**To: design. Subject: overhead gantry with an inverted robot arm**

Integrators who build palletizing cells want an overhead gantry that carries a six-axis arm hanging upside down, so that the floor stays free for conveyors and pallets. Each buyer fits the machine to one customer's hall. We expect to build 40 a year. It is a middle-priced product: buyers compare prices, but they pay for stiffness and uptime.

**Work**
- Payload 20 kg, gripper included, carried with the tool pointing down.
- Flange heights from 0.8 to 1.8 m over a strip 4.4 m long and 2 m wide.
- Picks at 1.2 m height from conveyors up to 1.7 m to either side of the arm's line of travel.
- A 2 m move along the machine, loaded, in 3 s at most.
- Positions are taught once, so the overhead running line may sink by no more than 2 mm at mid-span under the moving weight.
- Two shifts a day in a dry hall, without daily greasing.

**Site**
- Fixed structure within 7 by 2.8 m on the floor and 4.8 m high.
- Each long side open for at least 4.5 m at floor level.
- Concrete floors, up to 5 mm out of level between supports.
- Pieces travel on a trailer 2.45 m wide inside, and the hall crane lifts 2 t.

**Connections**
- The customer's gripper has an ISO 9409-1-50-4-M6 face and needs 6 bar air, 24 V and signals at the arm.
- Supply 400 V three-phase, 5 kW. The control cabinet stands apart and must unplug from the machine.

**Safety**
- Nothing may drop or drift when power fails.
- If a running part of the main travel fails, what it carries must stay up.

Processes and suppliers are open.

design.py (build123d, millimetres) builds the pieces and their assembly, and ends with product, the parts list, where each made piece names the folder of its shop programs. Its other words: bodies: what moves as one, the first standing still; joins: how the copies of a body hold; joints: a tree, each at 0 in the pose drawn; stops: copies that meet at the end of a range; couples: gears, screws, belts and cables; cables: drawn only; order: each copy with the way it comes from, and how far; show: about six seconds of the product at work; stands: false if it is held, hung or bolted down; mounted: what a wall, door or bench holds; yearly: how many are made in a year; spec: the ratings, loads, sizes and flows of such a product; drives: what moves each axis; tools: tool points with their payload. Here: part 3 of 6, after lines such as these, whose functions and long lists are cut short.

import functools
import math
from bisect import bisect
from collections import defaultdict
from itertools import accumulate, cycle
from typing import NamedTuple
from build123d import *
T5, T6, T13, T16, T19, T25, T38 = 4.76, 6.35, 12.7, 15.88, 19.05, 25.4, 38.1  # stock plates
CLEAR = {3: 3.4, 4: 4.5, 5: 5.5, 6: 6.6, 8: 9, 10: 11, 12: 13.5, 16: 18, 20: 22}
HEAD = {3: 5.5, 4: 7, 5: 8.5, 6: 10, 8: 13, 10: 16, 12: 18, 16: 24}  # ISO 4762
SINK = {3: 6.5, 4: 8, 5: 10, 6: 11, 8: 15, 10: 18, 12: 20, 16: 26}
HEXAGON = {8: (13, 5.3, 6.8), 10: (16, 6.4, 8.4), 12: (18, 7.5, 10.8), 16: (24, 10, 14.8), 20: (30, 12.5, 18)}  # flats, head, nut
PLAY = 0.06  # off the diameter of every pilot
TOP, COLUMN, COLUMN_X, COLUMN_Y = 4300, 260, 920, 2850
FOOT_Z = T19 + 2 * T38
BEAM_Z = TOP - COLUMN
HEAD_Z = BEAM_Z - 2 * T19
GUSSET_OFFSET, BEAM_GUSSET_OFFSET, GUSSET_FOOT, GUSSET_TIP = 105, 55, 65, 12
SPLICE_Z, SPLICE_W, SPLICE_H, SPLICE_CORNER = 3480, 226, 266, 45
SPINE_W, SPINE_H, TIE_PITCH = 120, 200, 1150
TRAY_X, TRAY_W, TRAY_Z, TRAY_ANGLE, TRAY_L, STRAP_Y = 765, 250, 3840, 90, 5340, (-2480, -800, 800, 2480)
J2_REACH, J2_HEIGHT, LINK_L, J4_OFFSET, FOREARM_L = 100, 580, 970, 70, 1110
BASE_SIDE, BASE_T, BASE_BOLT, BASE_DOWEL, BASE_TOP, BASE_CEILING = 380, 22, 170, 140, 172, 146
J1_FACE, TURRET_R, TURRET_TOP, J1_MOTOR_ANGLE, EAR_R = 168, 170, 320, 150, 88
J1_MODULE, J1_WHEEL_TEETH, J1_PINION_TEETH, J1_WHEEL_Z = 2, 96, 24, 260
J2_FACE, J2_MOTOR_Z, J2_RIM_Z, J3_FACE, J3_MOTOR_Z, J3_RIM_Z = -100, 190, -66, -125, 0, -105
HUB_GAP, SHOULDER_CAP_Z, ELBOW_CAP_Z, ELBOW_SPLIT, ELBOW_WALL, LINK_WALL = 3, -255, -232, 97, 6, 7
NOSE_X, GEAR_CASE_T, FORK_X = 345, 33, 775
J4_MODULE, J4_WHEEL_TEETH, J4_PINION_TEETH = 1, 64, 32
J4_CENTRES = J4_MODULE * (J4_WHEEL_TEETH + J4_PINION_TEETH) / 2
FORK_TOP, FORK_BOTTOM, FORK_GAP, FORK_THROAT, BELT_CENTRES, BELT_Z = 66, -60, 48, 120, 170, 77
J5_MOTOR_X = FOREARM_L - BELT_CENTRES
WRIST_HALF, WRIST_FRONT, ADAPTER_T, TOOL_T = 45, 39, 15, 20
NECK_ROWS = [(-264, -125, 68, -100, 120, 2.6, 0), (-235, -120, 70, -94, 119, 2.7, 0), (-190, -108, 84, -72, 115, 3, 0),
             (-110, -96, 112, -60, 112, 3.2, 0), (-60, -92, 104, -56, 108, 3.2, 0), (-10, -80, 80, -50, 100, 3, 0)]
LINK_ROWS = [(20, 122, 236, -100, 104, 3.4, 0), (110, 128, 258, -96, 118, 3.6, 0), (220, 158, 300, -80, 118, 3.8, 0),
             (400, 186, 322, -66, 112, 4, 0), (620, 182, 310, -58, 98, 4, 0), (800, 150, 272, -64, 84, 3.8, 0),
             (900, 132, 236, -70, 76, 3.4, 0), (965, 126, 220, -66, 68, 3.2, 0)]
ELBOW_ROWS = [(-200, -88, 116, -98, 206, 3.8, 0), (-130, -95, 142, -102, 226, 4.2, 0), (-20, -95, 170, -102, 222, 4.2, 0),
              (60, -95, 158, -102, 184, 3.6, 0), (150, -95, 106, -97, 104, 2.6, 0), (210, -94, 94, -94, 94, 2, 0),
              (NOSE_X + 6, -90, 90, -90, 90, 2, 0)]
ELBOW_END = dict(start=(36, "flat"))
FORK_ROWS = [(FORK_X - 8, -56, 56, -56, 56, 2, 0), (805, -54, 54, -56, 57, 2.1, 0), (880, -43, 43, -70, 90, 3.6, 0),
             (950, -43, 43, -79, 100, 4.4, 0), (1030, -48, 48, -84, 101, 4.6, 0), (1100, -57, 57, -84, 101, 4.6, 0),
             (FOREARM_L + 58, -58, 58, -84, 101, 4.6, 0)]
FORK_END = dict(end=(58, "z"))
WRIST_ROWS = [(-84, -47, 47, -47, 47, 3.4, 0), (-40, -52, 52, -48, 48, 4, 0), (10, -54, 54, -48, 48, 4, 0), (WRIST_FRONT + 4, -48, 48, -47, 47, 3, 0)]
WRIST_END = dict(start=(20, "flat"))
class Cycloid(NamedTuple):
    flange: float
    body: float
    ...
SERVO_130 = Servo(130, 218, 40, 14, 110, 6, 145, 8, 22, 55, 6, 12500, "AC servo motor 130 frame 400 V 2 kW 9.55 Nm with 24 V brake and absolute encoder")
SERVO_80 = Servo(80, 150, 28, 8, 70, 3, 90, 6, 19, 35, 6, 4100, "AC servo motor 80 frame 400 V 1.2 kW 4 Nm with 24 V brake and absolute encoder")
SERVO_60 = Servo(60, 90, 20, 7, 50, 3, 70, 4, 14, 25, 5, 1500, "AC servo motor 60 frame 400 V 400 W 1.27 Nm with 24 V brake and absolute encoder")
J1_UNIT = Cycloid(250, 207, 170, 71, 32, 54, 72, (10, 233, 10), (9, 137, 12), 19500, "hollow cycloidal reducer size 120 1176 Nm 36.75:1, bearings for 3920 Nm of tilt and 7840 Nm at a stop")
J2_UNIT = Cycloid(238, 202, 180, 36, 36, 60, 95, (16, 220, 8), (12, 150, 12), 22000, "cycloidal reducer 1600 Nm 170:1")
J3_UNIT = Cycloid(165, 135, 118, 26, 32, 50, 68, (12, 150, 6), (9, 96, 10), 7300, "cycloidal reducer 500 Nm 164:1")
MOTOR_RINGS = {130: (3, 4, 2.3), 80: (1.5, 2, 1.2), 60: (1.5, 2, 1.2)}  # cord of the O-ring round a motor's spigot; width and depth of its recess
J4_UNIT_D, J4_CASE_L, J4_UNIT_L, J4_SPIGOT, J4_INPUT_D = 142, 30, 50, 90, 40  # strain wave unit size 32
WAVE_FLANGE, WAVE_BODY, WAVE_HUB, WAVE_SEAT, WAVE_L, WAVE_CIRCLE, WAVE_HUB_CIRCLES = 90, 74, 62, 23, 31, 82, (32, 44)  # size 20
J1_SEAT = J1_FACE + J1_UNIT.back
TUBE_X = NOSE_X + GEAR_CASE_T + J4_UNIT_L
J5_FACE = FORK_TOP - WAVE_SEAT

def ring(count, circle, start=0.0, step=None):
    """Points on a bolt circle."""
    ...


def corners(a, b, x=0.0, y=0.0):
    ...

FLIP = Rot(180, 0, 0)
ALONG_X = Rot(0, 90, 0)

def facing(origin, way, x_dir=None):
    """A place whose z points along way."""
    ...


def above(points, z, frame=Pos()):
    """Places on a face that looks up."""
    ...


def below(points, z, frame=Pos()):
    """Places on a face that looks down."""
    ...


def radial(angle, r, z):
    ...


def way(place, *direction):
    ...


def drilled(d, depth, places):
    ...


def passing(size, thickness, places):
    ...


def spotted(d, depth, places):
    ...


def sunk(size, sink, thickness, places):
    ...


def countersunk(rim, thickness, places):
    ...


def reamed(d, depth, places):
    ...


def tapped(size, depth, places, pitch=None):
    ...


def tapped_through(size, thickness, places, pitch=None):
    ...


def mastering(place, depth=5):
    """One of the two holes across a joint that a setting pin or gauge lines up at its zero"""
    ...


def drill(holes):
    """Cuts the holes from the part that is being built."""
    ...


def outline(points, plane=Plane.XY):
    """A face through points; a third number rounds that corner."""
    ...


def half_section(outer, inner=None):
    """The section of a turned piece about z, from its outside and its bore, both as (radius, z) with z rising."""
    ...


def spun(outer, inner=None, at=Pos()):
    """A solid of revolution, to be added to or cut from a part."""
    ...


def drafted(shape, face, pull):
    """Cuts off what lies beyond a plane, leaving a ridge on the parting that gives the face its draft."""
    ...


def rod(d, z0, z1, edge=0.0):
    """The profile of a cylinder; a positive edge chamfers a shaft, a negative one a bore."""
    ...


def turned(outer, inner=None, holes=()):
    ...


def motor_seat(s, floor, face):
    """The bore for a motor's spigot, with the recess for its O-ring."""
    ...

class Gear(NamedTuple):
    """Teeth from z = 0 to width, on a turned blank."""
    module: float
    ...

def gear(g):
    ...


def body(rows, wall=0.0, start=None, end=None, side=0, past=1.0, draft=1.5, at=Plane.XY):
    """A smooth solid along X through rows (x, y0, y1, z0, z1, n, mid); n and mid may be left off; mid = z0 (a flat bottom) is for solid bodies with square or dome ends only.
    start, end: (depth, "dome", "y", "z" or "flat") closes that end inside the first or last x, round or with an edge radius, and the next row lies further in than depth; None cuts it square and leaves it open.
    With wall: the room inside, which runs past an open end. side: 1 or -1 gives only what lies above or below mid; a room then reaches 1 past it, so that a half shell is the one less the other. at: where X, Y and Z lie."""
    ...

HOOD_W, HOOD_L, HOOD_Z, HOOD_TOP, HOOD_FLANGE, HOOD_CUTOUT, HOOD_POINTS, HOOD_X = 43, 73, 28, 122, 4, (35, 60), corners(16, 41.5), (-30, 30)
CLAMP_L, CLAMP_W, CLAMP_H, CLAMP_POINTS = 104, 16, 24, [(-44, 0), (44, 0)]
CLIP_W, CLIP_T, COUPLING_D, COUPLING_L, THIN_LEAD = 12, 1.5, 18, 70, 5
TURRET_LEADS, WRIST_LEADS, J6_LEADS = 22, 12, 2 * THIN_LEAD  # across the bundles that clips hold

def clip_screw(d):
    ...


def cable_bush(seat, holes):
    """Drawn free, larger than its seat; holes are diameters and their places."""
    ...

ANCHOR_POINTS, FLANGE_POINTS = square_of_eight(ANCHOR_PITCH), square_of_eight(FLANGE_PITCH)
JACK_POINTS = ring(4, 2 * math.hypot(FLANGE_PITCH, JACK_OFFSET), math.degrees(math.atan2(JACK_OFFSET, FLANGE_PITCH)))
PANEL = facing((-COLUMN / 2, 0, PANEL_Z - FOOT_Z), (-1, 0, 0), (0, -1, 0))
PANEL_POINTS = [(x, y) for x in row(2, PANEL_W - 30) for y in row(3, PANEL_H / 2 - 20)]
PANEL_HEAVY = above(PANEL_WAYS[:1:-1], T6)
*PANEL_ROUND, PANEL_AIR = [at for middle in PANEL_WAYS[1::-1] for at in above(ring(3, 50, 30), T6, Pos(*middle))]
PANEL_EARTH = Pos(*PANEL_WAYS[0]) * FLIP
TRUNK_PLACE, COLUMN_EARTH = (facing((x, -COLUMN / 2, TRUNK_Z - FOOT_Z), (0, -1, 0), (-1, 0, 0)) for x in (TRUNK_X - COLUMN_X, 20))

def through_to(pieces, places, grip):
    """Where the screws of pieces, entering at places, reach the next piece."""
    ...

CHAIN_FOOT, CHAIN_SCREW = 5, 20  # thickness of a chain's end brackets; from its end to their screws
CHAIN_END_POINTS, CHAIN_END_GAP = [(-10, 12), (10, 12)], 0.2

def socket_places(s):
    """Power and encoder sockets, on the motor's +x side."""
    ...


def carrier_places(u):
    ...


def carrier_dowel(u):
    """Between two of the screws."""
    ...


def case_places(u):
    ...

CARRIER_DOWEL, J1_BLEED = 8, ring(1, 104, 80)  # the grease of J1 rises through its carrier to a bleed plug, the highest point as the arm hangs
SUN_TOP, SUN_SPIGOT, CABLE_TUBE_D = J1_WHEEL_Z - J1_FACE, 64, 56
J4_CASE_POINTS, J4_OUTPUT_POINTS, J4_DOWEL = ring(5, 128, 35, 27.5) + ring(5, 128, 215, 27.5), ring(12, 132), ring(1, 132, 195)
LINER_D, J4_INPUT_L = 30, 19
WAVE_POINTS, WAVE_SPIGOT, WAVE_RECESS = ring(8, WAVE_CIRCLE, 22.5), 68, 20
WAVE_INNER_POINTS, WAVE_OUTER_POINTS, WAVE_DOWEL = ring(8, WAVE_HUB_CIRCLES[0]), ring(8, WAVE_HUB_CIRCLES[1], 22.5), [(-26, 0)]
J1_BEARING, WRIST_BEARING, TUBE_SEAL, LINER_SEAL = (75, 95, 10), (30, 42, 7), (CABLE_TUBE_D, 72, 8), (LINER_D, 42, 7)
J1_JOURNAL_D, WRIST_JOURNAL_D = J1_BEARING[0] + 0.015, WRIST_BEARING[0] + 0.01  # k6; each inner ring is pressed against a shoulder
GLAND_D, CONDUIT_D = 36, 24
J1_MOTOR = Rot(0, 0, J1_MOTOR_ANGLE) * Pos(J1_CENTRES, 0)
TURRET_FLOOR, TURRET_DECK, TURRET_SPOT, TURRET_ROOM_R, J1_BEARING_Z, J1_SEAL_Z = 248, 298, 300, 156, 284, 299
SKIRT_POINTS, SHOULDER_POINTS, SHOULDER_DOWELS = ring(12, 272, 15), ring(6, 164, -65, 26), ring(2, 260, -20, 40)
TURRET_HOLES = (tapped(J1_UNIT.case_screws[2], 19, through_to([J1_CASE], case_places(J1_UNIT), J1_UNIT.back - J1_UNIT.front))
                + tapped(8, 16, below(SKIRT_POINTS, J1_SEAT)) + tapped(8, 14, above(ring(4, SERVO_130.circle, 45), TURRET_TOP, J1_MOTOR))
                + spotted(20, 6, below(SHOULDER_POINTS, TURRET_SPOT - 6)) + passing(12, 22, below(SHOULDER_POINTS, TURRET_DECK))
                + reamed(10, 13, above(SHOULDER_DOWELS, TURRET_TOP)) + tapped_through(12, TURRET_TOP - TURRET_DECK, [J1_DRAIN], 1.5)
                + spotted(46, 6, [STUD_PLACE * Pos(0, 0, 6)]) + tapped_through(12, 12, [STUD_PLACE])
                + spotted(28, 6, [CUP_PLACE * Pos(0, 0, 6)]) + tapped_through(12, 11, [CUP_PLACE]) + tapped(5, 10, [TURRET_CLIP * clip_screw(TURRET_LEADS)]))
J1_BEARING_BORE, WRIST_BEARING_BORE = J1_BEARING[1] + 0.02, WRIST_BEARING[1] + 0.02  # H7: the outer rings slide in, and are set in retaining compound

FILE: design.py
TURRET_SEATS = [(J1_BEARING_BORE / 2 + 1, J1_BEARING_Z), (J1_BEARING_BORE / 2, J1_BEARING_Z + 1), (J1_BEARING_BORE / 2, J1_BEARING_Z + J1_BEARING[2]), (J1_BEARING[1] / 2 - 3, J1_BEARING_Z + J1_BEARING[2]),
                (J1_BEARING[1] / 2 - 3, J1_SEAL_Z), (TUBE_SEAL[1] / 2, J1_SEAL_Z), (TUBE_SEAL[1] / 2, J1_SEAL_Z + TUBE_SEAL[2]), (CABLE_TUBE_D / 2 + 1, J1_SEAL_Z + TUBE_SEAL[2]),
                (CABLE_TUBE_D / 2 + 1, TURRET_TOP)]


def turret_skin(stock=0.0):
    """Widest at its lower face, the parting."""
    side = lambda r: [(r + 0.026 * stock, J1_SEAT - stock), (r - 2.2, TURRET_TOP - 14, 14), (r - 9 - stock / 2, TURRET_TOP + stock)]
    with BuildPart() as part:
        revolve(half_section(side(TURRET_R + 1)), Axis.Z)
        add(spun(side(EAR_R + 1), at=J1_MOTOR))
    return part.part


def turret_room():
    """The gear room, about the boss of the wheel's bearing."""
    with BuildPart() as part:
        revolve(half_section([(TURRET_ROOM_R - 20, TURRET_FLOOR), (TURRET_ROOM_R, TURRET_FLOOR, 8), (TURRET_ROOM_R, TURRET_DECK, 8), (TURRET_ROOM_R - 20, TURRET_DECK)]), Axis.Z)
        add(spun([(EAR_R - 30, TURRET_FLOOR), (EAR_R - 13, TURRET_FLOOR, 8), (EAR_R - 13, TURRET_DECK, 8), (EAR_R - 30, TURRET_DECK)], at=J1_MOTOR))
        revolve(half_section([(58, J1_BEARING_Z), (62, TURRET_DECK)]), Axis.Z, mode=Mode.SUBTRACT)
    return part.part


def make_turret():
    """Turret and shoulder are two castings, so that the mill reaches the motor's seat"""
    with BuildPart() as part:
        add(turret_skin())
        add(turret_room(), mode=Mode.SUBTRACT)
        revolve(half_section([(J1_UNIT.body / 2 + 1, J1_SEAT), (J1_UNIT.body / 2, J1_SEAT + 1), (J1_UNIT.body / 2, TURRET_FLOOR + 1)]), Axis.Z, mode=Mode.SUBTRACT)
        revolve(half_section(TURRET_SEATS), Axis.Z, mode=Mode.SUBTRACT)
        add(spun(motor_seat(SERVO_130, TURRET_DECK - 1, TURRET_TOP), at=J1_MOTOR), mode=Mode.SUBTRACT)
        drill(TURRET_HOLES)
    return part.part


SKIRT_H, SKIRT_WEB, SKIRT_WALL, SKIRT_BORE = J1_SEAT - BASE_TOP - 3, 16, 24, J1_UNIT.flange + 4
SKIRT = ([(TURRET_R - 4, 0), (TURRET_R, 4), (TURRET_R, SKIRT_H - 1.5), (TURRET_R - 1.5, SKIRT_H)],
         [(TURRET_R - SKIRT_WALL, 0), (TURRET_R - SKIRT_WALL, SKIRT_H - SKIRT_WEB), (SKIRT_BORE / 2, SKIRT_H - SKIRT_WEB), (SKIRT_BORE / 2, SKIRT_H)])
DOG_D, DOG_L, DOG_Z, DOG_SEAT, DOG_BUFFER_D = 26, 38, 20, 8, 38  # its buffer meets the stop bar just past each end of J1
DOG_PLACE = radial(180, TURRET_R - DOG_SEAT, DOG_Z)
SKIRT_HOLES = (passing(8, SKIRT_WEB, above(SKIRT_POINTS, SKIRT_H)) + spotted(DOG_D, DOG_SEAT, [DOG_PLACE * Pos(0, 0, DOG_SEAT)])
               + tapped_through(12, SKIRT_WALL - DOG_SEAT, [DOG_PLACE]) + mastering(radial(90, TURRET_R, 12)))
STOP_DOG = (rod(DOG_D - PLAY, 0, DOG_L, 0.5), rod(CLEAR[12], 0, DOG_L))


def make_turret_skirt():
    return turned(*SKIRT, SKIRT_HOLES)


def make_stop_dog():
    return turned(*STOP_DOG)


def make_dog_buffer():
    """Drawn free, smaller than the dog."""
    return turned(rod(DOG_BUFFER_D, DOG_SEAT + 1, DOG_L, 1), rod(DOG_D - 0.5, DOG_SEAT + 1, DOG_L))


STUD_L = 68
STOP_STUD = ([(22, 0), (22, 6), (12, 44), (12, STUD_L - 1), (11, STUD_L)], rod(CLEAR[12], 0, STUD_L))


def make_stop_stud():
    return turned(*STOP_STUD)


J1_WHEEL_W, J1_WHEEL_SINK = 18, 6
J1_JOURNAL = J1_BEARING_Z - J1_WHEEL_Z
J1_WHEEL = Gear(J1_MODULE, J1_WHEEL_TEETH, J1_WHEEL_W, [(40, J1_WHEEL_W), (40, J1_JOURNAL), (J1_JOURNAL_D / 2, J1_JOURNAL), (J1_JOURNAL_D / 2, J1_JOURNAL + 9.5), (J1_JOURNAL_D / 2 - 0.5, J1_JOURNAL + 10)],
                SUN_SPIGOT, holes=sunk(5, J1_WHEEL_SINK, J1_WHEEL_W, above(ring(6, 96), J1_WHEEL_W)))
J1_PINION_SCREW, J4_PINION_SCREW, J4_WHEEL_SCREW = radial(180, 20, 38), radial(180, 13, 16.5), radial(180, 27, 14)
J1_PINION = Gear(J1_MODULE, J1_PINION_TEETH, 22, rod(40, 22, 50), SERVO_130.shaft, SERVO_130.key, tapped(6, 12, [J1_PINION_SCREW]))
J4_PINION = Gear(J4_MODULE, J4_PINION_TEETH, 12, rod(26, 12, 21), SERVO_60.shaft, SERVO_60.key, tapped(4, 8, [J4_PINION_SCREW]))
J4_WHEEL = Gear(J4_MODULE, J4_WHEEL_TEETH, 10, rod(54, 10, 18), J4_INPUT_D, 4, tapped(4, 9, [J4_WHEEL_SCREW]))


def make_j1_wheel():
    return gear(J1_WHEEL)


def make_j1_pinion():
    return gear(J1_PINION)


def make_j4_pinion():
    return gear(J4_PINION)


def make_j4_wheel():
    return gear(J4_WHEEL)


# ================================================================ arm: shoulder; x up the neck, y forward, z along J2
SHOULDER_IN_TURRET = facing((J2_REACH, 0, J2_HEIGHT), (0, 1, 0), (0, 0, 1))
FOOT_X, FOOT_T, J2_SEAT, J2_WALL_Z = TURRET_TOP - J2_HEIGHT, 28, J2_FACE + J2_UNIT.back, J2_MOTOR_Z - 24
J2_INLET = Pos(SERVO_130.side / 2 + 9, 0, J2_MOTOR_Z)  # for grease
SHOULDER_HOLES = (tapped(J2_UNIT.case_screws[2], 17, through_to([Pos(0, 0, J2_FACE)], case_places(J2_UNIT), J2_UNIT.back - J2_UNIT.front))
                  + tapped(8, 14, above(ring(4, SERVO_130.circle, 45), J2_MOTOR_Z)) + tapped_through(12, J2_MOTOR_Z - J2_WALL_Z, [J2_INLET], 1.5)
                  + tapped(12, 23, below(SHOULDER_POINTS, TURRET_TOP, SHOULDER_IN_TURRET.inverse()))
                  + reamed(10, 13, below(SHOULDER_DOWELS, TURRET_TOP, SHOULDER_IN_TURRET.inverse())) + mastering(radial(90, 132, J2_RIM_Z + 8)))
SHOULDER_SEATS = [(J2_UNIT.flange / 2 + 2, J2_RIM_Z - 1), (J2_UNIT.flange / 2 + 2, J2_SEAT), (J2_UNIT.body / 2 + 1, J2_SEAT), (J2_UNIT.body / 2, J2_SEAT + 1),
                  (J2_UNIT.body / 2, J2_SEAT + 22)]
BARREL_ROOM = [(J2_UNIT.body / 2 + 4, J2_SEAT + 20), (J2_UNIT.body / 2 + 12, J2_SEAT + 26), (J2_UNIT.body / 2 + 18, 2, 10), (118, 18, 20), (92, 68, 40), (84, 100, 60), (81, J2_WALL_Z, 6), (40, J2_WALL_Z)]


def barrel(stock=0.0):
    return spun([(131 - 0.08 * stock, J2_RIM_Z - stock), (135.5, 0), (134, 24, 40), (104, 72, 60), (96, 100, 80), (92, J2_MOTOR_Z - 5), (88 - 0.8 * stock, J2_MOTOR_Z + stock)])


@functools.cache
def neck_skin():
    return body(NECK_ROWS)


def neck_window():
    with BuildPart() as part:
        face = outline([(FOOT_X - 40, -165), (FOOT_X + 105, -165), (FOOT_X + 105, -62, 20), (FOOT_X - 40, -62)])
        extrude(face, 34, taper=1.5)
        extrude(face, -42, taper=1.5)
    return part.part


@functools.cache
def neck_room():
    """Open to the rear, where the cables come up through J1."""
    with BuildPart() as part:
        add(body(NECK_ROWS[1:], 11, past=0))
        with Locations((FOOT_X + FOOT_T + 3, 0, 0)):
            Box(100, 400, 400, align=(Align.MAX, Align.CENTER, Align.CENTER), mode=Mode.SUBTRACT)
        add(neck_window())
        add(barrel(), mode=Mode.SUBTRACT)
    return part.part


def make_shoulder():
    with BuildPart() as part:
        add(neck_skin())
        split(bisect_by=Plane.YZ.offset(FOOT_X))
        add(neck_room(), mode=Mode.SUBTRACT)
        add(barrel())
        add([spun(BARREL_ROOM), spun(SHOULDER_SEATS)], mode=Mode.SUBTRACT)
        revolve(half_section(motor_seat(SERVO_130, J2_WALL_Z - 1, J2_MOTOR_Z)), Axis.Z, mode=Mode.SUBTRACT)
        drill(SHOULDER_HOLES)
    return part.part


# ================================================================ arm: lower arm; x from J2 to J3, y forward, z along both
class Hub(NamedTuple):
    at: Location
    unit: Cycloid
    face: float  # on the reducer's carrier
    rim: float
    cap: float
    radius: float
    cap_radius: float
    grip: float  # under the carrier's screws

    @property
    def mouth(self):
        return self.cap_radius - 17

    @property
    def wall(self):
        return self.face - self.grip - 2

    @property
    def cap_points(self):
        return ring(6, 2 * self.cap_radius - 17, 30)


SHOULDER_HUB = Hub(Pos(), J2_UNIT, J2_FACE, J2_RIM_Z - HUB_GAP, SHOULDER_CAP_Z, 135, 116, 24)
ELBOW_HUB = Hub(Pos(LINK_L, 0), J3_UNIT, J3_FACE, J3_RIM_Z - HUB_GAP, ELBOW_CAP_Z, 98, 79, 18)
HUBS, LIP, PILOT_DEPTH = (SHOULDER_HUB, ELBOW_HUB), 17, 4
LIP_CONE = 40  # a 45 degree cone behind each lip carries the link's wall past the cap's seat
LINK_PLANE = Plane((0, 0, 0), (1, 0, 0), (0, 1, 0))


def hub_screws(h):
    return [Pos(0, 0, h.face - h.grip) * at for at in carrier_places(h.unit)]


def hub_ports(h):
    """The reducer's two drains"""
    return below([(0, side * (0.28 * h.unit.carrier - 18)) for side in (-1, 1)], h.wall, h.at)


def hub_holes(h):
    size = h.unit.carrier_screws[2]
    return (spotted(SINK[size], 6, [h.at * at * Pos(0, 0, 6) for at in hub_screws(h)]) + passing(size, h.grip, [h.at * at for at in hub_screws(h)])
            + tapped(5, 11, below(h.cap_points, h.cap, h.at)) + tapped_through(12, 10, hub_ports(h), 1.5)
            + reamed(CARRIER_DOWEL, 11, above(carrier_dowel(h.unit), h.face, h.at)) + mastering(h.at * radial(90, h.radius, h.rim - 10)))


LINK_HOLES = [hole for h in HUBS for hole in hub_holes(h)]


def hub_skin(h):
    return spun([(h.cap_radius, h.cap), (h.cap_radius + 4, h.cap + 5), (h.radius, h.face - 45, 60), (h.radius, h.rim - 3), (h.radius - 3, h.rim)], at=h.at)


def hub_room(h):
    return spun([(h.mouth, h.cap - 30), (h.mouth, h.cap + LIP), (h.cap_radius - 1, h.cap + LIP, 4), (h.radius - 9, h.face - 46, 20), (h.radius - 9, h.wall, 6), (20, h.wall)], at=h.at)


def hub_recess(h):
    """On the reducer's side of the hub's web."""
    r = 0.28 * h.unit.carrier
    return spun([(r - 6, h.wall + 10), (r, h.face + PILOT_DEPTH), (h.radius - 12, h.face + PILOT_DEPTH, 4), (h.radius - 12, h.rim + 30)], at=h.at)


def hub_seats(h):
    r = h.unit.carrier / 2
    return [spun([(r, h.face), (r, h.face + PILOT_DEPTH - 1), (r + 2, h.face + PILOT_DEPTH + 1)], at=h.at), spun(rod(2 * h.cap_radius + 10, h.cap - 40, h.cap), at=h.at)]


@functools.cache
def link_skin():
    with BuildPart() as part:
        add(body(LINK_ROWS, at=LINK_PLANE))
        add([hub_skin(h) for h in HUBS])
    return part.part

@functools.cache
def link_room():
    with BuildPart() as part:
        add(body(LINK_ROWS, LINK_WALL, at=LINK_PLANE))
        add([spun(rod(2 * h.radius - 8, h.wall, h.rim), at=h.at) for h in HUBS], mode=Mode.SUBTRACT)
        add([spun([(h.cap_radius + 3 + LIP_CONE, h.cap + LIP - LIP_CONE), (h.cap_radius + 3, h.cap + LIP)], at=h.at) for h in HUBS], mode=Mode.SUBTRACT)
        add([hub_room(h) for h in HUBS])
    return part.part


def make_lower_arm():
    with BuildPart() as part:
        add(link_skin())
        add(link_room(), mode=Mode.SUBTRACT)
        add([hub_recess(h) for h in HUBS], mode=Mode.SUBTRACT)
        add([seat for h in HUBS for seat in hub_seats(h)], mode=Mode.SUBTRACT)
        drill(LINK_HOLES)
    return part.part


CAP_T, CAP_RIM = 12, 6


def cap_profile(h):
    r = h.cap_radius - 1
    return [(r, 0), (r, CAP_RIM - 1), (r - 1, CAP_RIM), (r - 16, CAP_RIM), (r - 34, CAP_T)]


def cap_holes(h):
    return passing(5, CAP_RIM, above(h.cap_points, CAP_RIM)) + tapped_through(GLAND_D, CAP_T, above([(0, 0)], CAP_T), 1.5)


def make_shoulder_cap():
    return turned(cap_profile(SHOULDER_HUB), holes=cap_holes(SHOULDER_HUB))


def make_elbow_cap():
    return turned(cap_profile(ELBOW_HUB), holes=cap_holes(ELBOW_HUB))


def make_grease_plug():
    with BuildPart() as part:
        revolve(half_section(rod(12, -8, 0, 0.5)), Axis.Z)
        with BuildSketch():
            RegularPolygon(3, 6, major_radius=False)
        extrude(amount=-5, mode=Mode.SUBTRACT)
    return part.part


def make_conduit_gland():
    with BuildPart() as part:
        revolve(half_section([(GLAND_D / 2, -10), (GLAND_D / 2, 0), (19, 0), (19, 12), (17, 15)]), Axis.Z)
        with BuildSketch():
            RegularPolygon(20.5, 6, major_radius=False)
        extrude(amount=6)
        revolve(half_section(rod(CONDUIT_D + 2, -10, 15)), Axis.Z, mode=Mode.SUBTRACT)
    return part.part


# ================================================================ arm: elbow; x along J4, y toward J3, z along J3
J3_AXIS, J3_SEAT, J3_DECK = Pos(0, J4_OFFSET), J3_FACE + J3_UNIT.back, J3_MOTOR_Z - 17
NOSE = facing((NOSE_X, 0, 0), (1, 0, 0), (0, -1, 0))
NOSE_LIP, NOSE_MOUTH, NOSE_POINTS, NOSE_DOWELS = 22, 68, ring(6, 162, 45, 54), ring(2, 160, 72, 216)
ELBOW_LIP, ELBOW_WINDOW = 13, [(-170, -64, 22), (90, -62, 22), (90, 96, 22), (42, 136, 40), (-50, 138, 40), (-170, 94, 22)]
COVER_POINTS, COVER_GRIP, COVER_NOSE = [(-140, -78), (30, -77), (112, 20), (-20, 150), (-140, 122), (-184, 15)], 10, 140
PAD_X, PAD_TOP, PAD_FACE, PAD_Z = (-135, 51), -108, -106.5, (-50, 40)
HOSE_PLACE, ELBOW_SHELF = Pos(108, -36, J3_RIM_Z) * FLIP, Pos(-128, -5, -80) * Rot(0, 0, 90)
J3_INLET, ELBOW_EARTH = J3_AXIS * Pos(SERVO_80.side / 2 + 7.5, 0, J3_MOTOR_Z), ELBOW_SHELF * Pos(42, 0) * Rot(0, 0, -90)
ELBOW_CLIPS = {d: ELBOW_SHELF * Pos(x, 0) * Rot(0, 0, -90) for d, x in ((COUPLING_D, -40), (WRIST_LEADS, 0))}
TOOL_AIR, TOOL_SOCKET = (facing((PAD_X[0], PAD_FACE, z), (0, -1, 0)) for z in (-22, 12))  # air, 24 V and signals for the gripper
ELBOW_HOLES = (tapped(6, 14, through_to([J3_AXIS * Pos(0, 0, J3_FACE)], case_places(J3_UNIT), J3_UNIT.back - J3_UNIT.front))
               + tapped(6, 12, above(ring(4, SERVO_80.circle, 45), J3_MOTOR_Z, J3_AXIS))
               + tapped(6, 14, above(NOSE_POINTS, 0, NOSE)) + reamed(6, 9, above(NOSE_DOWELS, 0, NOSE))
               + tapped_through(5, ELBOW_LIP, above(COVER_POINTS, ELBOW_SPLIT))
               + tapped(8, 12, [facing((x, PAD_FACE, z), (0, -1, 0)) for x in PAD_X for z in PAD_Z])  # for a gripper's valves
               + tapped_through(GLAND_D, 24, [HOSE_PLACE], 1.5)
               + tapped_through(12, 23, [TOOL_AIR], 1.5) + tapped_through(16, 23, [TOOL_SOCKET], 1.5) + mastering(J3_AXIS * radial(90, 92, J3_RIM_Z + 7))
               + tapped(5, 10, [at * clip_screw(d) for d, at in ELBOW_CLIPS.items()]) + tapped(6, 9, [ELBOW_EARTH])
               + tapped_through(12, J3_MOTOR_Z - J3_DECK, [J3_INLET], 1.5))
ELBOW_SEATS = [(J3_UNIT.flange / 2 + 2, J3_RIM_Z - 1), (J3_UNIT.flange / 2 + 2, J3_SEAT), (J3_UNIT.body / 2 + 1, J3_SEAT), (J3_UNIT.body / 2, J3_SEAT + 1), (J3_UNIT.body / 2, J3_SEAT + 20)]
J3_ROOM = [(63, J3_SEAT + 19), (61, -42), (54, J3_DECK, 5), (30, J3_DECK)]
COVER_HOLES, COVER_RECESS_WAYS = passing(5, COVER_GRIP, above(COVER_POINTS, ELBOW_SPLIT + COVER_GRIP)), (-90, -90, 0, 90, 100, 180)


@functools.cache
def elbow_skin(wall=0):
    """The outside of housing and cover, or what lies a wall inside it."""
    return drafted(body(ELBOW_ROWS, wall, **ELBOW_END), Plane((ELBOW_ROWS[0][0] + wall + 1, 0, 0), z_dir=(-1, 0, 0)), (0, 0, 1))


def j3_boss(stock=0.0):
    return spun([(91 - 0.1 * stock, J3_RIM_Z - stock), (92.5, -84), (94.5, -2)], at=J3_AXIS)


def hose_boss(stock=0.0):
    return spun([(33, -60), (31, -15), (27 - 0.27 * stock, stock)], at=HOSE_PLACE)


def elbow_pad(x):
    return Solid.make_loft([Wire.make_polygon([(x - w, y, z), (x + w, y, z), (x + w + 4, -80, z), (x - w - 4, -80, z)])
                            for z, w, y in ((-68, 16, PAD_TOP + 1), (0, 18, PAD_TOP - 1), (62, 16, PAD_TOP + 1))], ruled=True)


@functools.cache
def elbow_room():
    with BuildPart() as part:
        add(elbow_skin(ELBOW_WALL))
        split(bisect_by=Plane.XY.offset(ELBOW_SPLIT - ELBOW_LIP), keep=Keep.BOTTOM)
        split(bisect_by=Plane.YZ.offset(NOSE_X - NOSE_LIP), keep=Keep.BOTTOM)
        add([spun([(89, J3_RIM_Z - 20), (94, -58, 10), (70, -36, 10), (62, J3_MOTOR_Z + 3)], at=J3_AXIS), spun([(26, -24), (31, -15), (22, 20)], at=HOSE_PLACE)], mode=Mode.SUBTRACT)
        extrude(ELBOW_SHELF * outline([(x, y, 15) for x, y in ((-30, -16), (54, -16), (54, 16), (-30, 16))]), -30, mode=Mode.SUBTRACT)
        add([Solid.extrude(Pos(0, 0, -1) * outline([(x - 12, -120), (x + 12, -120), (x + 12, -84), (x - 12, -84)], Plane.XY.offset(PAD_Z[0] - 10)), (0, 0, 114)) for x in PAD_X], mode=Mode.SUBTRACT)
        extrude(outline(ELBOW_WINDOW, Plane.XY.offset(ELBOW_SPLIT - ELBOW_LIP - 8)), ELBOW_LIP + 12)
        with BuildSketch(Plane(NOSE * Pos(0, 0, -NOSE_LIP - 4))):
            Circle(NOSE_MOUTH)
            with Locations((J4_CENTRES, 0)):
                RectangleRounded(SERVO_60.side + 4, SERVO_60.side + 4, 8)
        extrude(amount=NOSE_LIP + 12)
    return part.part


def make_elbow_housing():
    with BuildPart() as part:
        add(elbow_skin())
        split(bisect_by=Plane.XY.offset(ELBOW_SPLIT), keep=Keep.BOTTOM)
        split(bisect_by=Plane.YZ.offset(NOSE_X), keep=Keep.BOTTOM)
        add([j3_boss(), hose_boss(), *map(elbow_pad, PAD_X)])
        split(bisect_by=Plane((0, PAD_FACE, 0), z_dir=(0, 1, 0)))
        add(elbow_room(), mode=Mode.SUBTRACT)
        add([spun(ELBOW_SEATS, at=J3_AXIS), spun(J3_ROOM, at=J3_AXIS)], mode=Mode.SUBTRACT)
        add(spun([*motor_seat(SERVO_80, J3_DECK - 1, J3_MOTOR_Z), (65, J3_MOTOR_Z), (65, J3_MOTOR_Z + 5)], at=J3_AXIS), mode=Mode.SUBTRACT)
        drill(ELBOW_HOLES)
    return part.part


def cover_recesses(half, floor):
    """A pocket for each screw's head, open to the outside."""
    with BuildPart() as part:
        extrude(outline([(-half, -half, half - 1), (150, -half), (150, half), (-half, half, half - 1)], Plane.XY.offset(floor)), 150, taper=-2)
    return [Pos(x, y) * Rot(0, 0, angle) * part.part for (x, y), angle in zip(COVER_POINTS, COVER_RECESS_WAYS)]


@functools.cache
def cover_skin(stock=0):
    with BuildPart() as part:
        add(elbow_skin())
        split(bisect_by=Plane.XY.offset(ELBOW_SPLIT - stock))
        split(bisect_by=Plane((COVER_NOSE, 0, ELBOW_SPLIT), z_dir=(1, 0, 0.2)), keep=Keep.BOTTOM)
        add(cover_recesses(7, ELBOW_SPLIT + COVER_GRIP), mode=Mode.SUBTRACT)
    return part.part


@functools.cache
def cover_room(stock=0):
    with BuildPart() as part:
        add(elbow_skin(ELBOW_WALL - 1))
        split(bisect_by=Plane.XY.offset(ELBOW_SPLIT - stock))
        split(bisect_by=Plane.YZ.offset(COVER_NOSE - ELBOW_WALL - 2), keep=Keep.BOTTOM)
        add(cover_recesses(11.5, ELBOW_SPLIT - 5), mode=Mode.SUBTRACT)
    return part.part


def make_elbow_cover():
    with BuildPart() as part:
        add(cover_skin())
        add(cover_room(1), mode=Mode.SUBTRACT)
        drill(COVER_HOLES)
    return part.part


GEAR_CASE_L, GEAR_WALL, GEAR_CASE_GRIP, J4_CASE_SINK, J4_MARK = 81, 12, 38, 7, 15
LINER_SEAL_Z, J4_SEAT_DEPTH, J4_PINION_ROOM = GEAR_WALL - LINER_SEAL[2], 4, 38
GEAR_CASE = ([(89, 0), (90, 1), (90, GEAR_CASE_L - 5), (88, GEAR_CASE_L)],
             [(LINER_D / 2 + 0.5, 0), (LINER_D / 2 + 0.5, LINER_SEAL_Z), (LINER_SEAL[1] / 2, LINER_SEAL_Z), (LINER_SEAL[1] / 2, GEAR_WALL), (36, GEAR_WALL),
              (36, GEAR_CASE_T), (J4_UNIT_D / 2, GEAR_CASE_T), (J4_UNIT_D / 2, GEAR_CASE_T + 8),
              (J4_UNIT_D / 2 + 2, GEAR_CASE_T + 10), (J4_UNIT_D / 2 + 2, GEAR_CASE_L)])
J4_MOTOR_SEAT = [*rod(J4_PINION_ROOM, -GEAR_CASE_T, -J4_SEAT_DEPTH), *motor_seat(SERVO_60, -J4_SEAT_DEPTH, 0)]
GEAR_CASE_HOLES = (sunk(6, GEAR_CASE_L - GEAR_CASE_GRIP, GEAR_CASE_L, above(NOSE_POINTS, GEAR_CASE_L)) + sunk(6, J4_CASE_SINK, GEAR_CASE_T, below(J4_CASE_POINTS, 0))
                   + mastering(radial(J4_MARK, 90, GEAR_CASE_L - 12))
                   + reamed(6, 9, below(NOSE_DOWELS, 0)) + tapped(4, 9, below(ring(4, SERVO_60.circle, 45), 0, Pos(J4_CENTRES, 0))))


def make_j4_gear_case():
    with BuildPart() as part:
        revolve(half_section(*GEAR_CASE), Axis.Z)
        add(spun(J4_MOTOR_SEAT, at=Pos(J4_CENTRES, 0) * FLIP), mode=Mode.SUBTRACT)
        drill(GEAR_CASE_HOLES)
    return part.part


# ================================================================ arm: forearm and wrist
TUBE_L, TUBE_GRIP, BEAD_R = FORK_X - TUBE_X, 9, 57
# The fork is screwed to a flange inside the bead, through the forearm's open root
FORK_SPIGOT, FORK_SPIGOT_L, FORK_TUNNEL, BEAD_GRIP, BEAD_SPOT_R, BEAD_STEP = 60, 8, 48, 14, 44.5, 3
BEAD_POINTS, BEAD_DOWEL = ring(8, 76, 22.5), [(47, 0)]
FOREARM = ([(73, 0), (74, 1), (74, 11), (71, 16), (60.5, 40), (59.5, 60), (54, TUBE_L - 44), (BEAD_R, TUBE_L - 38), (BEAD_R, TUBE_L - 2), (BEAD_R - 2, TUBE_L)],
           [(J4_SPIGOT / 2 + 1, 0), (J4_SPIGOT / 2, 1), (J4_SPIGOT / 2, 14), (52, 24), (53, 58), (48.5, TUBE_L - 50), (48.5, TUBE_L - BEAD_GRIP - BEAD_STEP - 2),
            (BEAD_SPOT_R + 2, TUBE_L - BEAD_GRIP - BEAD_STEP), (BEAD_SPOT_R, TUBE_L - BEAD_GRIP - BEAD_STEP), (BEAD_SPOT_R, TUBE_L - BEAD_GRIP),
            (FORK_SPIGOT / 2, TUBE_L - BEAD_GRIP), (FORK_SPIGOT / 2, TUBE_L - 1), (FORK_SPIGOT / 2 + 1, TUBE_L)])
ROOT_SINK = 11.5
FOREARM_HOLES = (drilled(ROOT_SINK + 2, 75, above(J4_OUTPUT_POINTS, TUBE_GRIP + 75.5)) + countersunk(ROOT_SINK, TUBE_GRIP, above(J4_OUTPUT_POINTS, TUBE_GRIP))
                 + passing(6, BEAD_GRIP, above(BEAD_POINTS, TUBE_L)) + reamed(6, 9, above(BEAD_DOWEL, TUBE_L)) + reamed(5, 7, below(J4_DOWEL, 0))
                 + mastering(radial(J4_MARK, 74, 6)))
FOREARM_IN_ELBOW = NOSE * Pos(0, 0, TUBE_X - NOSE_X)


def make_forearm():
    return turned(*FOREARM, FOREARM_HOLES)


J5_AXIS, J5_MOTOR = Pos(FOREARM_L, 0), Pos(J5_MOTOR_X, 0)
MOTOR_PLATE_POINTS, PIVOT_POINTS, PIVOT_D = corners(46, 18), ring(4, 55, 45), 44
FORK_CLIP, J5_MARK = J5_AXIS * Pos(-62, 0, FORK_BOTTOM) * FLIP, (-52, 22)
FORK_COVER_POINTS, FORK_COVER_GRIP, FORK_COVER_WALL = [(878, 0), (1040, -33), (1040, 33)], 5, 3
FORK_HOLES = (tapped(4, 12, above(WAVE_POINTS, FORK_TOP, J5_AXIS)) + tapped(4, 10, above(MOTOR_PLATE_POINTS, FORK_TOP, J5_MOTOR))
              + tapped(4, 11, above(FORK_COVER_POINTS, FORK_TOP)) + tapped_through(4, -FORK_BOTTOM - FORK_GAP, below(FORK_COVER_POINTS, FORK_BOTTOM))
              + tapped_through(4, -FORK_BOTTOM - FORK_GAP, below(PIVOT_POINTS, FORK_BOTTOM, J5_AXIS))
              + tapped(6, 14, below(BEAD_POINTS, TUBE_L, FOREARM_IN_ELBOW)) + reamed(6, 9, below(BEAD_DOWEL, TUBE_L, FOREARM_IN_ELBOW))
              + tapped_through(5, -FORK_BOTTOM - FORK_GAP, [FORK_CLIP * clip_screw(J6_LEADS)]) + mastering(J5_AXIS * Pos(*J5_MARK, FORK_BOTTOM) * FLIP, 14))


@functools.cache
def fork_skin():
    return body(FORK_ROWS, **FORK_END)


@functools.cache
def fork_room():
    """The cable tunnel, the motor's pocket and the gap between the cheeks."""
    with BuildPart() as part:
        add(spun([(FORK_TUNNEL / 2, FORK_X - FORK_SPIGOT_L - 30), (FORK_TUNNEL / 2, FORK_X + 20), (41, FORK_X + 40), (30, J5_MOTOR_X - 50), (28, J5_MOTOR_X - 30)], at=ALONG_X))
        with BuildSketch():
            with Locations(J5_MOTOR):
                RectangleRounded(SERVO_60.side + 12, SERVO_60.side + 4, 6)
        extrude(amount=FORK_TOP + 5, both=True)
        with BuildSketch(Plane.YZ.offset(FORK_X + 48)):
            RectangleRounded(SERVO_60.side + 8, 2 * FORK_GAP, 18)
        extrude(amount=J5_MOTOR_X - FORK_X - 48)
        throat, tip = FOREARM_L - FORK_THROAT, FOREARM_L + 75
        extrude(outline([(throat, -FORK_GAP, 8), (tip, -FORK_GAP), (tip, FORK_GAP), (throat, FORK_GAP, 8)], Plane.XZ), 75, both=True)
    return part.part


def make_wrist_fork():
    with BuildPart() as part:
        add(fork_skin())
        split(bisect_by=Plane.XY.offset(FORK_TOP), keep=Keep.BOTTOM)
        split(bisect_by=Plane.XY.offset(FORK_BOTTOM))
        split(bisect_by=Plane.YZ.offset(FORK_X))
        add(spun([(FORK_SPIGOT / 2 - 1, FORK_X - FORK_SPIGOT_L), (FORK_SPIGOT / 2 - PLAY / 2, FORK_X - FORK_SPIGOT_L + 1), (FORK_SPIGOT / 2 - PLAY / 2, FORK_X + 1)], at=ALONG_X))
        add(fork_room(), mode=Mode.SUBTRACT)
        add([spun([(WAVE_BODY / 2, 0), (WAVE_BODY / 2, FORK_TOP - 0.5), (WAVE_BODY / 2 + 0.5, FORK_TOP)], at=J5_AXIS),
             spun([(PIVOT_D / 2 + 0.5, FORK_BOTTOM), (PIVOT_D / 2, FORK_BOTTOM + 0.5), (PIVOT_D / 2, -1)], at=J5_AXIS)], mode=Mode.SUBTRACT)
        drill(FORK_HOLES)
    return part.part


COUPLING_POINTS = [(0, -11), (0, 11)]


def make_fork_bush():
    """It holds the couplings of the two wrist motors, so that J4 twists their leads over the whole forearm."""
    return cable_bush(FORK_TUNNEL, [(COUPLING_D - 0.3, at) for at in COUPLING_POINTS])


def fork_cover(face, start):
    """What the skin has beyond one face of the fork."""
    side = math.copysign(1, face)
    with BuildPart() as room:
        add(body(FORK_ROWS, FORK_COVER_WALL, **FORK_END))
        add([spun(rod(12, -110, 110), at=Pos(x, y)) for x, y in FORK_COVER_POINTS], mode=Mode.SUBTRACT)
        split(bisect_by=Plane.YZ.offset(FORK_COVER_POINTS[0][0]))
    with BuildPart() as part:
        add(fork_skin())
        add(room.part, mode=Mode.SUBTRACT)
        split(bisect_by=Plane.XY.offset(face), keep=Keep.TOP if side > 0 else Keep.BOTTOM)
        split(bisect_by=Plane.YZ.offset(start))
        drill(sunk(4, 40 - FORK_COVER_GRIP, 40, (above if side > 0 else below)(FORK_COVER_POINTS, face + 40 * side)))
    return part.part


def make_belt_cover():
    return fork_cover(FORK_TOP, 840)


def make_cable_cover():
    return fork_cover(FORK_BOTTOM, 850)


MOTOR_PLATE_HOLES = tapped_through(4, T5, below(ring(4, SERVO_60.circle, 45), 0))


def make_j5_motor_plate():
    """Its slots set the belt's tension."""
    with BuildPart() as part:
        with BuildSketch():
            RectangleRounded(108, 62, 8)
            Circle(SERVO_60.pilot / 2 + 0.1, mode=Mode.SUBTRACT)
            with Locations(*MOTOR_PLATE_POINTS):
                SlotCenterToCenter(3, 4.8, mode=Mode.SUBTRACT)
        extrude(amount=T5)
        drill(MOTOR_PLATE_HOLES)
    return part.part


PIVOT_T, PIVOT_SINK = 4, 9.2
PIVOT_SHOULDER = PIVOT_T - FORK_BOTTOM - WRIST_HALF
PIVOT_L = PIVOT_SHOULDER + WRIST_BEARING[2]
PIVOT = ([(33.5, 0), (33.5, PIVOT_T), (PIVOT_D / 2 - PLAY / 2, PIVOT_T), (PIVOT_D / 2 - PLAY / 2, PIVOT_SHOULDER - 4), (PIVOT_D / 2 - 1, PIVOT_SHOULDER - 3),
          (16.5, PIVOT_SHOULDER - 3), (16.5, PIVOT_SHOULDER), (WRIST_JOURNAL_D / 2, PIVOT_SHOULDER),
          (WRIST_JOURNAL_D / 2, PIVOT_L - 0.5), (WRIST_JOURNAL_D / 2 - 0.5, PIVOT_L)], [(14.5, 0), (12, 2.5), (12, PIVOT_L - 1), (13, PIVOT_L)])
PIVOT_HOLES = countersunk(PIVOT_SINK, PIVOT_T, below(PIVOT_POINTS, 0))


def make_wrist_pivot():
    return turned(*PIVOT, PIVOT_HOLES)


def make_pivot_grommet():
    """Its lips lie in the two chamfers of the pivot's bore."""
    return turned(PIVOT[1], rod(20, 0, PIVOT_L, -0.5))


WRIST_MOUTH = facing((WRIST_FRONT, 0, 0), (1, 0, 0), (0, 1, 0))
WRIST_ROOM, WRIST_FLOOR = SERVO_60.side + 5, -75
WRIST_SCREW_Z = WRIST_ROOM / 2 + 4  # the screws into the J5 reducer go in through the bearing's seat, and sink clear of the J6 motor
WRIST_HOLES = (tapped(4, 13, above(WAVE_POINTS, 0, WRIST_MOUTH)) + spotted(9.5, WRIST_HALF + WRIST_SCREW_Z, below(WAVE_INNER_POINTS, -WRIST_HALF))
               + passing(5, J5_FACE - WRIST_SCREW_Z, above(WAVE_INNER_POINTS, J5_FACE)) + reamed(4, 6, above(WAVE_DOWEL, J5_FACE))
               + mastering(Pos(*J5_MARK, -WRIST_HALF) * FLIP))
WRIST_BEARING_SEAT = [(WRIST_BEARING_BORE / 2 + 0.5, -WRIST_HALF), (WRIST_BEARING_BORE / 2, 0.5 - WRIST_HALF), (WRIST_BEARING_BORE / 2, -30)]  # no shoulder: the reducer alone sets the wrist along J5


@functools.cache
def wrist_skin():
    return drafted(body(WRIST_ROWS, **WRIST_END), Plane((WRIST_ROWS[0][0] + 0.5, 0, 0), z_dir=(-1, 0, 0)), (0, 0, 1))


def wrist_room(past=5):
    """The J6 motor's room, with a channel for its leads."""
    with BuildPart() as part:
        with BuildSketch(Plane.YZ.offset(WRIST_FLOOR)):
            RectangleRounded(WRIST_ROOM, WRIST_ROOM, 6)
            with Locations((0, -WRIST_ROOM / 2)):
                RectangleRounded(18, 11, 3)
        extrude(amount=WRIST_FRONT - WRIST_FLOOR + past)
    return part.part


def make_wrist_body():
    with BuildPart() as part:
        add(wrist_skin())
        split(bisect_by=Plane.XY.offset(WRIST_HALF), keep=Keep.BOTTOM)
        split(bisect_by=Plane.XY.offset(-WRIST_HALF))
        split(bisect_by=Plane.YZ.offset(WRIST_FRONT), keep=Keep.BOTTOM)
        add(wrist_room(), mode=Mode.SUBTRACT)
        add([spun(WRIST_BEARING_SEAT), spun(rod(WAVE_HUB, J5_FACE, WRIST_HALF))], mode=Mode.SUBTRACT)
        drill(WRIST_HOLES)
    return part.part


ADAPTER = (rod(WAVE_FLANGE, 0, ADAPTER_T, 0.5),
           [(SERVO_60.pilot / 2 + 0.5, 0), (SERVO_60.pilot / 2, 0.5), (SERVO_60.pilot / 2, ADAPTER_T - 2.5), (WAVE_SPIGOT / 2, ADAPTER_T - 2.5), (WAVE_SPIGOT / 2, ADAPTER_T - 0.5), (WAVE_SPIGOT / 2 + 0.5, ADAPTER_T)])
ADAPTER_HOLES = passing(4, ADAPTER_T, above(WAVE_POINTS, ADAPTER_T)) + tapped(4, 8.5, below(ring(4, SERVO_60.circle, 45), 0)) + mastering(radial(90, WAVE_FLANGE / 2, ADAPTER_T / 2))


def make_j6_adapter():
    return turned(*ADAPTER, ADAPTER_HOLES)


# The tool face is ISO 9409-1-50-4-M6.
TOOL_FLANGE = [(WAVE_RECESS / 2 - 0.5, -3), (WAVE_RECESS / 2 - PLAY / 2, -2.5), (WAVE_RECESS / 2 - PLAY / 2, 0), *rod(63, 0, TOOL_T, 0.5)]
TOOL_RECESS = [(15.75, TOOL_T - 6), (15.75, TOOL_T - 1), (16.75, TOOL_T)]
TOOL_GRIP = 10
TOOL_HOLES = (tapped(6, 12, above(ring(4, 50, 45), TOOL_T)) + reamed(6, 12, above([(25, 0)], TOOL_T)) + sunk(4, TOOL_T - TOOL_GRIP, TOOL_T, above(WAVE_OUTER_POINTS, TOOL_T))
              + reamed(4, 6, below(WAVE_DOWEL, 0)) + mastering(radial(90, 31.5, 5)))


def make_tool_flange():
    with BuildPart() as part:
        revolve(half_section(TOOL_FLANGE), Axis.Z)
        revolve(half_section(TOOL_RECESS), Axis.Z, mode=Mode.SUBTRACT)
        drill(TOOL_HOLES)
    return part.part


# ================================================================ standard parts
def shank(size, length):
    return [(size / 2 - 0.6, -length), (size / 2, 0.6 - length), (size / 2, 0)]


@functools.cache
def make_cap_screw(size, length):
    head, key = HEAD[size] / 2, {3: 2.5, 4: 3, 5: 4, 6: 5, 8: 6, 10: 8, 12: 10, 16: 14}[size]
    with BuildPart() as part:
        revolve(half_section([*shank(size, length), (head, 0), (head, 0.9 * size), (head - 0.1 * size, size)]), Axis.Z)
        with BuildSketch(Plane.XY.offset(size)):
            RegularPolygon(key / 2, 6, major_radius=False)
        extrude(amount=-0.55 * size, mode=Mode.SUBTRACT)
    return part.part


def make_countersunk_screw(size, length):
    with BuildPart() as part:
        revolve(half_section([*shank(size, length)[:2], (size / 2, -0.62 * size), (1.12 * size, 0)]), Axis.Z)
        with BuildSketch():
            RegularPolygon(size / 3, 6, major_radius=False)
        extrude(amount=-0.4 * size, mode=Mode.SUBTRACT)
    return part.part


def make_hex_bolt(size, length):
    flats, head, _ = HEXAGON[size]
    with BuildPart() as part:
        revolve(half_section(shank(size, length)), Axis.Z)
        with BuildSketch():
            RegularPolygon(flats / 2, 6, major_radius=False)
        extrude(amount=head)
    return part.part


def make_nut(size):
    flats, _, height = HEXAGON[size]
    with BuildPart() as part:
        with BuildSketch():
            RegularPolygon(flats / 2, 6, major_radius=False)
            Circle(size / 2, mode=Mode.SUBTRACT)
        extrude(amount=height)
    return part.part


WASHER = {8: (8.4, 16, 1.6), 10: (10.5, 20, 2), 12: (13, 24, 2.5)}


def make_washer(size):
    bore, outside, thickness = WASHER[size]
    return turned(rod(outside, 0, thickness), rod(bore, 0, thickness))


def make_set_screw(size, length):
    with BuildPart() as part:
        revolve(half_section(shank(size, length)), Axis.Z)
        with BuildSketch():
            RegularPolygon(size / 4, 6, major_radius=False)
        extrude(amount=-0.45 * size, mode=Mode.SUBTRACT)
    return part.part


def make_dowel(d, length):
    """It is m6 in reamed holes, and shut in; drawn at its nominal size"""
    return turned(rod(d, 0, length, 0.5))


def make_anchor():
    """Stud, washer and nut"""
    with BuildPart() as part:
        revolve(half_section([(10, -T19), (10, 0), (18.5, 0), (18.5, 3), (10, 3), (10, 41), (9, 42)]), Axis.Z)
        with BuildSketch(Plane.XY.offset(3)):
            RegularPolygon(15, 6, major_radius=False)
        extrude(amount=18)
    return part.part


# ================================================================ layout: where each copy sits, on which body, and when it goes in
# Cap screws are class 12.9 and bolts 8.8, tightened by torque; every screw, set screw and plug is set in medium thread locker, which also seals it.
# The reducers' output faces and the other flanges that close a grease room get anaerobic sealant
# Welds are MAG, mostly fillets of 4 to 6 mm; their beads are left off
PLACES, BODIES, JOINS, FASTENERS = defaultdict(list), defaultdict(list), [], {}
UP, DOWN, X, Y = (0, 0, 1), (0, 0, -1), (1, 0, 0), (0, 1, 0)
BACK_X, BACK_Y = (-1, 0, 0), (0, -1, 0)


class Group:
    """Pieces that are put together step by step; places and ways are given in its frame."""

    def __init__(self, name, body, frame=Pos()):
        self.name, self.body, self.frame, self.steps = name, body, frame, []

    def copies(self, piece, places, body=None):
        places = places if isinstance(places, list) else [places]
        names = [f"{piece}-{len(PLACES[piece]) + k + 1}" for k in range(len(places))]
        PLACES[piece] += [self.frame * at for at in places]
        BODIES[body or self.body] += names
        return names

    def step(self, names, come, travel):
        self.steps.append({"put": list(names)} | ({"from": way(self.frame, *come), "travel": travel} if self.steps else {}))
        return names

    def put(self, piece, places=Pos(), come=UP, travel=150, body=None, **joins):
        names = self.step(self.copies(piece, places, body), come, travel)
        for kind, others in joins.items():
            JOINS.extend([a, b, kind] for a, b in zip(names, cycle(others)))
        return names

    def fit(self, piece, places, travel=60, body=None, aside=None, **joins):
        """Each copy comes in along its own z, after a move across it if aside gives one; those that come the same way, in one step."""
        ways = defaultdict(list)
        names = self.copies(piece, places, body)
        for name, at in zip(names, places):
            ways[tuple(way(at)), aside and tuple(aside(at))].append(name)
        for (come, across), batch in ways.items():
            if across:
                moves = (Vector(come) * travel, Vector(across), Vector(come))
                self.steps.append({"put": batch, "path": [way(self.frame, *move) for move in moves[:2 if moves[1].length > 500 else 3]]})
            else:
                self.step(batch, come, travel)
        for kind, others in joins.items():
            JOINS.extend([a, b, kind] for a, b in zip(names, cycle(others)))
        return names

    def standard(self, kind, size, length=0):
        standard = {"Cap screw": "ISO4762", "Countersunk screw": "ISO10642", "Bolt": "ISO4017", "Set screw": "ISO4026", "Nut": "ISO4032", "Washer": "ISO7089", "Dowel": "ISO2338"}[kind]
        sizes = f"{'' if kind == 'Dowel' else 'M'}{size}" + (f"x{length}" if length else "")
        FASTENERS[f"{kind} {sizes}"] = f"{standard} {sizes}"
        return f"{kind} {sizes}"

    def screw(self, size, length, places, body=None, kind="Cap screw", aside=None):
        return self.fit(self.standard(kind, size, length), places, length + 2, body, aside)

    def bolt(self, size, length, places, aside=None):
        return self.screw(size, length, places, kind="Bolt", aside=aside)

    def nut(self, size, places, travel=40):
        return self.fit(self.standard("Nut", size), places, travel)

    def dowel(self, d, length, places, pressed_in):
        return self.fit(self.standard("Dowel", d, length), places, length + 1, press=pressed_in)

    def unit(self, parts, come=UP, travel=150):
        """The parts of a bought unit, as (piece, place, body)."""
        return self.step([name for part in parts for name in self.copies(*part)], come, travel)

    def take(self, group, come=UP, travel=300):
        placed = {"from": way(self.frame, *come), "travel": travel} if any("put" in s for s in self.steps) else {}
        self.steps += [{"group": group.name, "steps": group.steps}, {"put": ["@" + group.name], **placed}]

    def lay(self, piece, place, ends, moving):
        """An energy chain, with the brackets and screws of its moving end."""
        self.steps.append({"put": self.copies(piece, place) + self.copies(f"{piece} end", ends, moving), "in_place": "threaded"})
        self.screw(6, 12, [p for at in ends for p in above(CHAIN_END_POINTS, CHAIN_FOOT, at)], moving)


def outward(centre, distance):
    """A level move away from a centre, for screws that have something above them."""
    return lambda at: Vector(*tuple(at.position - centre.position)[:2]).normalized() * distance


def moved(frame, places, lift=0):
    return [frame * at * Pos(0, 0, lift) for at in places]


def servo(group, s, at, rotor, turn=0, sealed=True):
    """Sets a motor down first in a group, with its rotor turned about its own axis, and its O-ring if it closes a grease room."""
    size = f"Servo {s.side}"
    parts = [(f"{size} {part}", at, None) for part in ("housing", "stator", "brake", "encoder")] + [(f"{size} rotor", at * Rot(0, 0, turn), rotor)]
    _, stator, _, _, shaft = group.unit(parts)
    MOTORS[rotor] = [stator, shaft]
    if sealed:
        group.fit(f"{size} seal", [at * Pos(0, 0, MOTOR_RINGS[s.side][2] / 2)])


def motor_screws(group, s, at, length):
    group.screw(s.screw, length, below(ring(4, s.circle, 45), -s.flange, at))


def motor_plugs(group, s, at):
    group.fit("Motor plug", moved(at, socket_places(s)), 14)


def gussets(group, piece, frame, reach, offset, angles, hanging, to):
    """Pairs of gussets on the sides of a tube, standing on or hanging from z = 0."""
    tilt = Pos(0, -T13 / 2) * Rot(-90, 0, 0) if hanging else Pos(0, T13 / 2) * Rot(90, 0, 0)
    for angle in angles:
        side = frame * Rot(0, 0, angle)
        names = group.put(piece, [side * Pos(reach, y) * tilt for y in (-offset, offset)], way(side, *X), 90, weld=to[0])
        JOINS.extend([name, to[1][0], "weld"] for name in names)


def fit_heavy_sockets(group, places):
    """The one for signals, then the one for power; their inserts don't mate with each other's plugs."""
    sockets = [name for kind, at in zip(HEAVY_KINDS, places) for name in group.fit(f"Heavy {kind} socket", [at], 20)]
    group.screw(4, 10, [p for at in places for p in above(HOOD_POINTS, HOOD_FLANGE, at)])
    return sockets


def fit_clamps(group, places, body=None):
    group.put("Cable clamp", places, UP, 40, body)
    group.screw(5, 35, [p for at in places for p in above(CLAMP_POINTS, CLAMP_H, at)], body)


def fit_clip(group, d, at, travel=40):
    clip = group.fit(f"Cable clip {d}", [at], travel)
    group.screw(5, 12, [at * clip_screw(d) * Pos(0, 0, 2 * CLIP_T)])
    return clip


MOTORS, SIDES, HEAVY_KINDS = {}, (0, 90, 180, 270), ("signal", "power")
site = Group("site", "frame")

# ---------------------------------------------------------------- columns
FEET = [Pos(x, y) for x, y in corners(COLUMN_X, COLUMN_Y)]
feet, columns = [], []
for k, at in enumerate(FEET, 1):
    foot, column = Group(f"foot {k}", "frame", at), Group(f"column {k}", "frame", at)
    foot.put("Sole plate", Pos(0, 0, T19), weld=foot.put("Floor plate"))
    flange = column.put("Foot flange", Pos(0, 0, T19 + T38))
    if at.position.Y < 0:
        shaft = column.put("Column shaft", Pos(0, 0, FOOT_Z), weld=flange)
        head = column.put("Column extension", Pos(0, 0, SPLICE_Z), weld=shaft)
        splices = column.fit("Splice plate", [Rot(0, 0, a) * facing((COLUMN / 2, 0, SPLICE_Z), X, Y) for a in SIDES], weld=shaft)
        JOINS += [[name, head[0], "weld"] for name in splices]
    else:
        shaft = head = column.put("Cable column" if at.position.X > 0 else "Column", Pos(0, 0, FOOT_Z), weld=flange)
    cap = column.put("Cap plate", Pos(0, 0, HEAD_Z), weld=head)
    gussets(column, "Foot gusset", Pos(0, 0, FOOT_Z), COLUMN / 2, GUSSET_OFFSET, SIDES, False, (shaft, flange))
    gussets(column, "Small gusset", Pos(0, 0, HEAD_Z), COLUMN / 2, GUSSET_OFFSET, SIDES, True, (head, cap))
    if at.position.X > 0:
        inward = -math.copysign(1, at.position.Y)
        column.put("Tray bracket", facing((TRAY_X - COLUMN_X, inward * COLUMN / 2, TRAY_Z), (-inward, 0, 0), (0, inward, 0)), (0, inward, 0), weld=head)
    feet.append(foot)
    columns.append(column)
for foot in feet:
    site.take(foot)
FLOOR_ANCHORS = site.fit("Anchor", [p for at in FEET for p in above(ANCHOR_POINTS, T19, at)])
for column, at in zip(columns, FEET):
    site.take(column)
    site.fit(site.standard("Set screw", 16, 35), above(JACK_POINTS, T19 + T38 + 35, at), 45, aside=outward(at, 150))
    site.bolt(20, 65, above(FLANGE_POINTS, FOOT_Z, at), outward(at, 150))
CABLE_COLUMN = FEET[-1] * Pos(0, 0, FOOT_Z)
panel = Group("connector panel", "frame", CABLE_COLUMN * PANEL)
panel.put("Connector panel")
panel.fit("Heavy lid", PANEL_HEAVY, 30, snap=fit_heavy_sockets(panel, PANEL_HEAVY))

panel.fit("Trunk socket", PANEL_ROUND[:2])
panel.fit("Signal socket", PANEL_ROUND[2:])
panel.fit("Socket cap", PANEL_ROUND)
panel.fit("Air fitting", [PANEL_AIR])
panel.fit("Earth stud", [PANEL_EARTH])
site.take(panel, BACK_X, 100)
site.screw(6, 12, above(PANEL_POINTS, T6, panel.frame))
site.fit("Trunk grommet", [CABLE_COLUMN * TRUNK_PLACE], snap=["Cable column-1"])
site.fit("Earth stud", [CABLE_COLUMN * COLUMN_EARTH])

# ---------------------------------------------------------------- top frame
top = Group("top frame", "frame")
BEAM_MID, SPINE_MID = BEAM_Z + COLUMN / 2, TOP - SPINE_H / 2
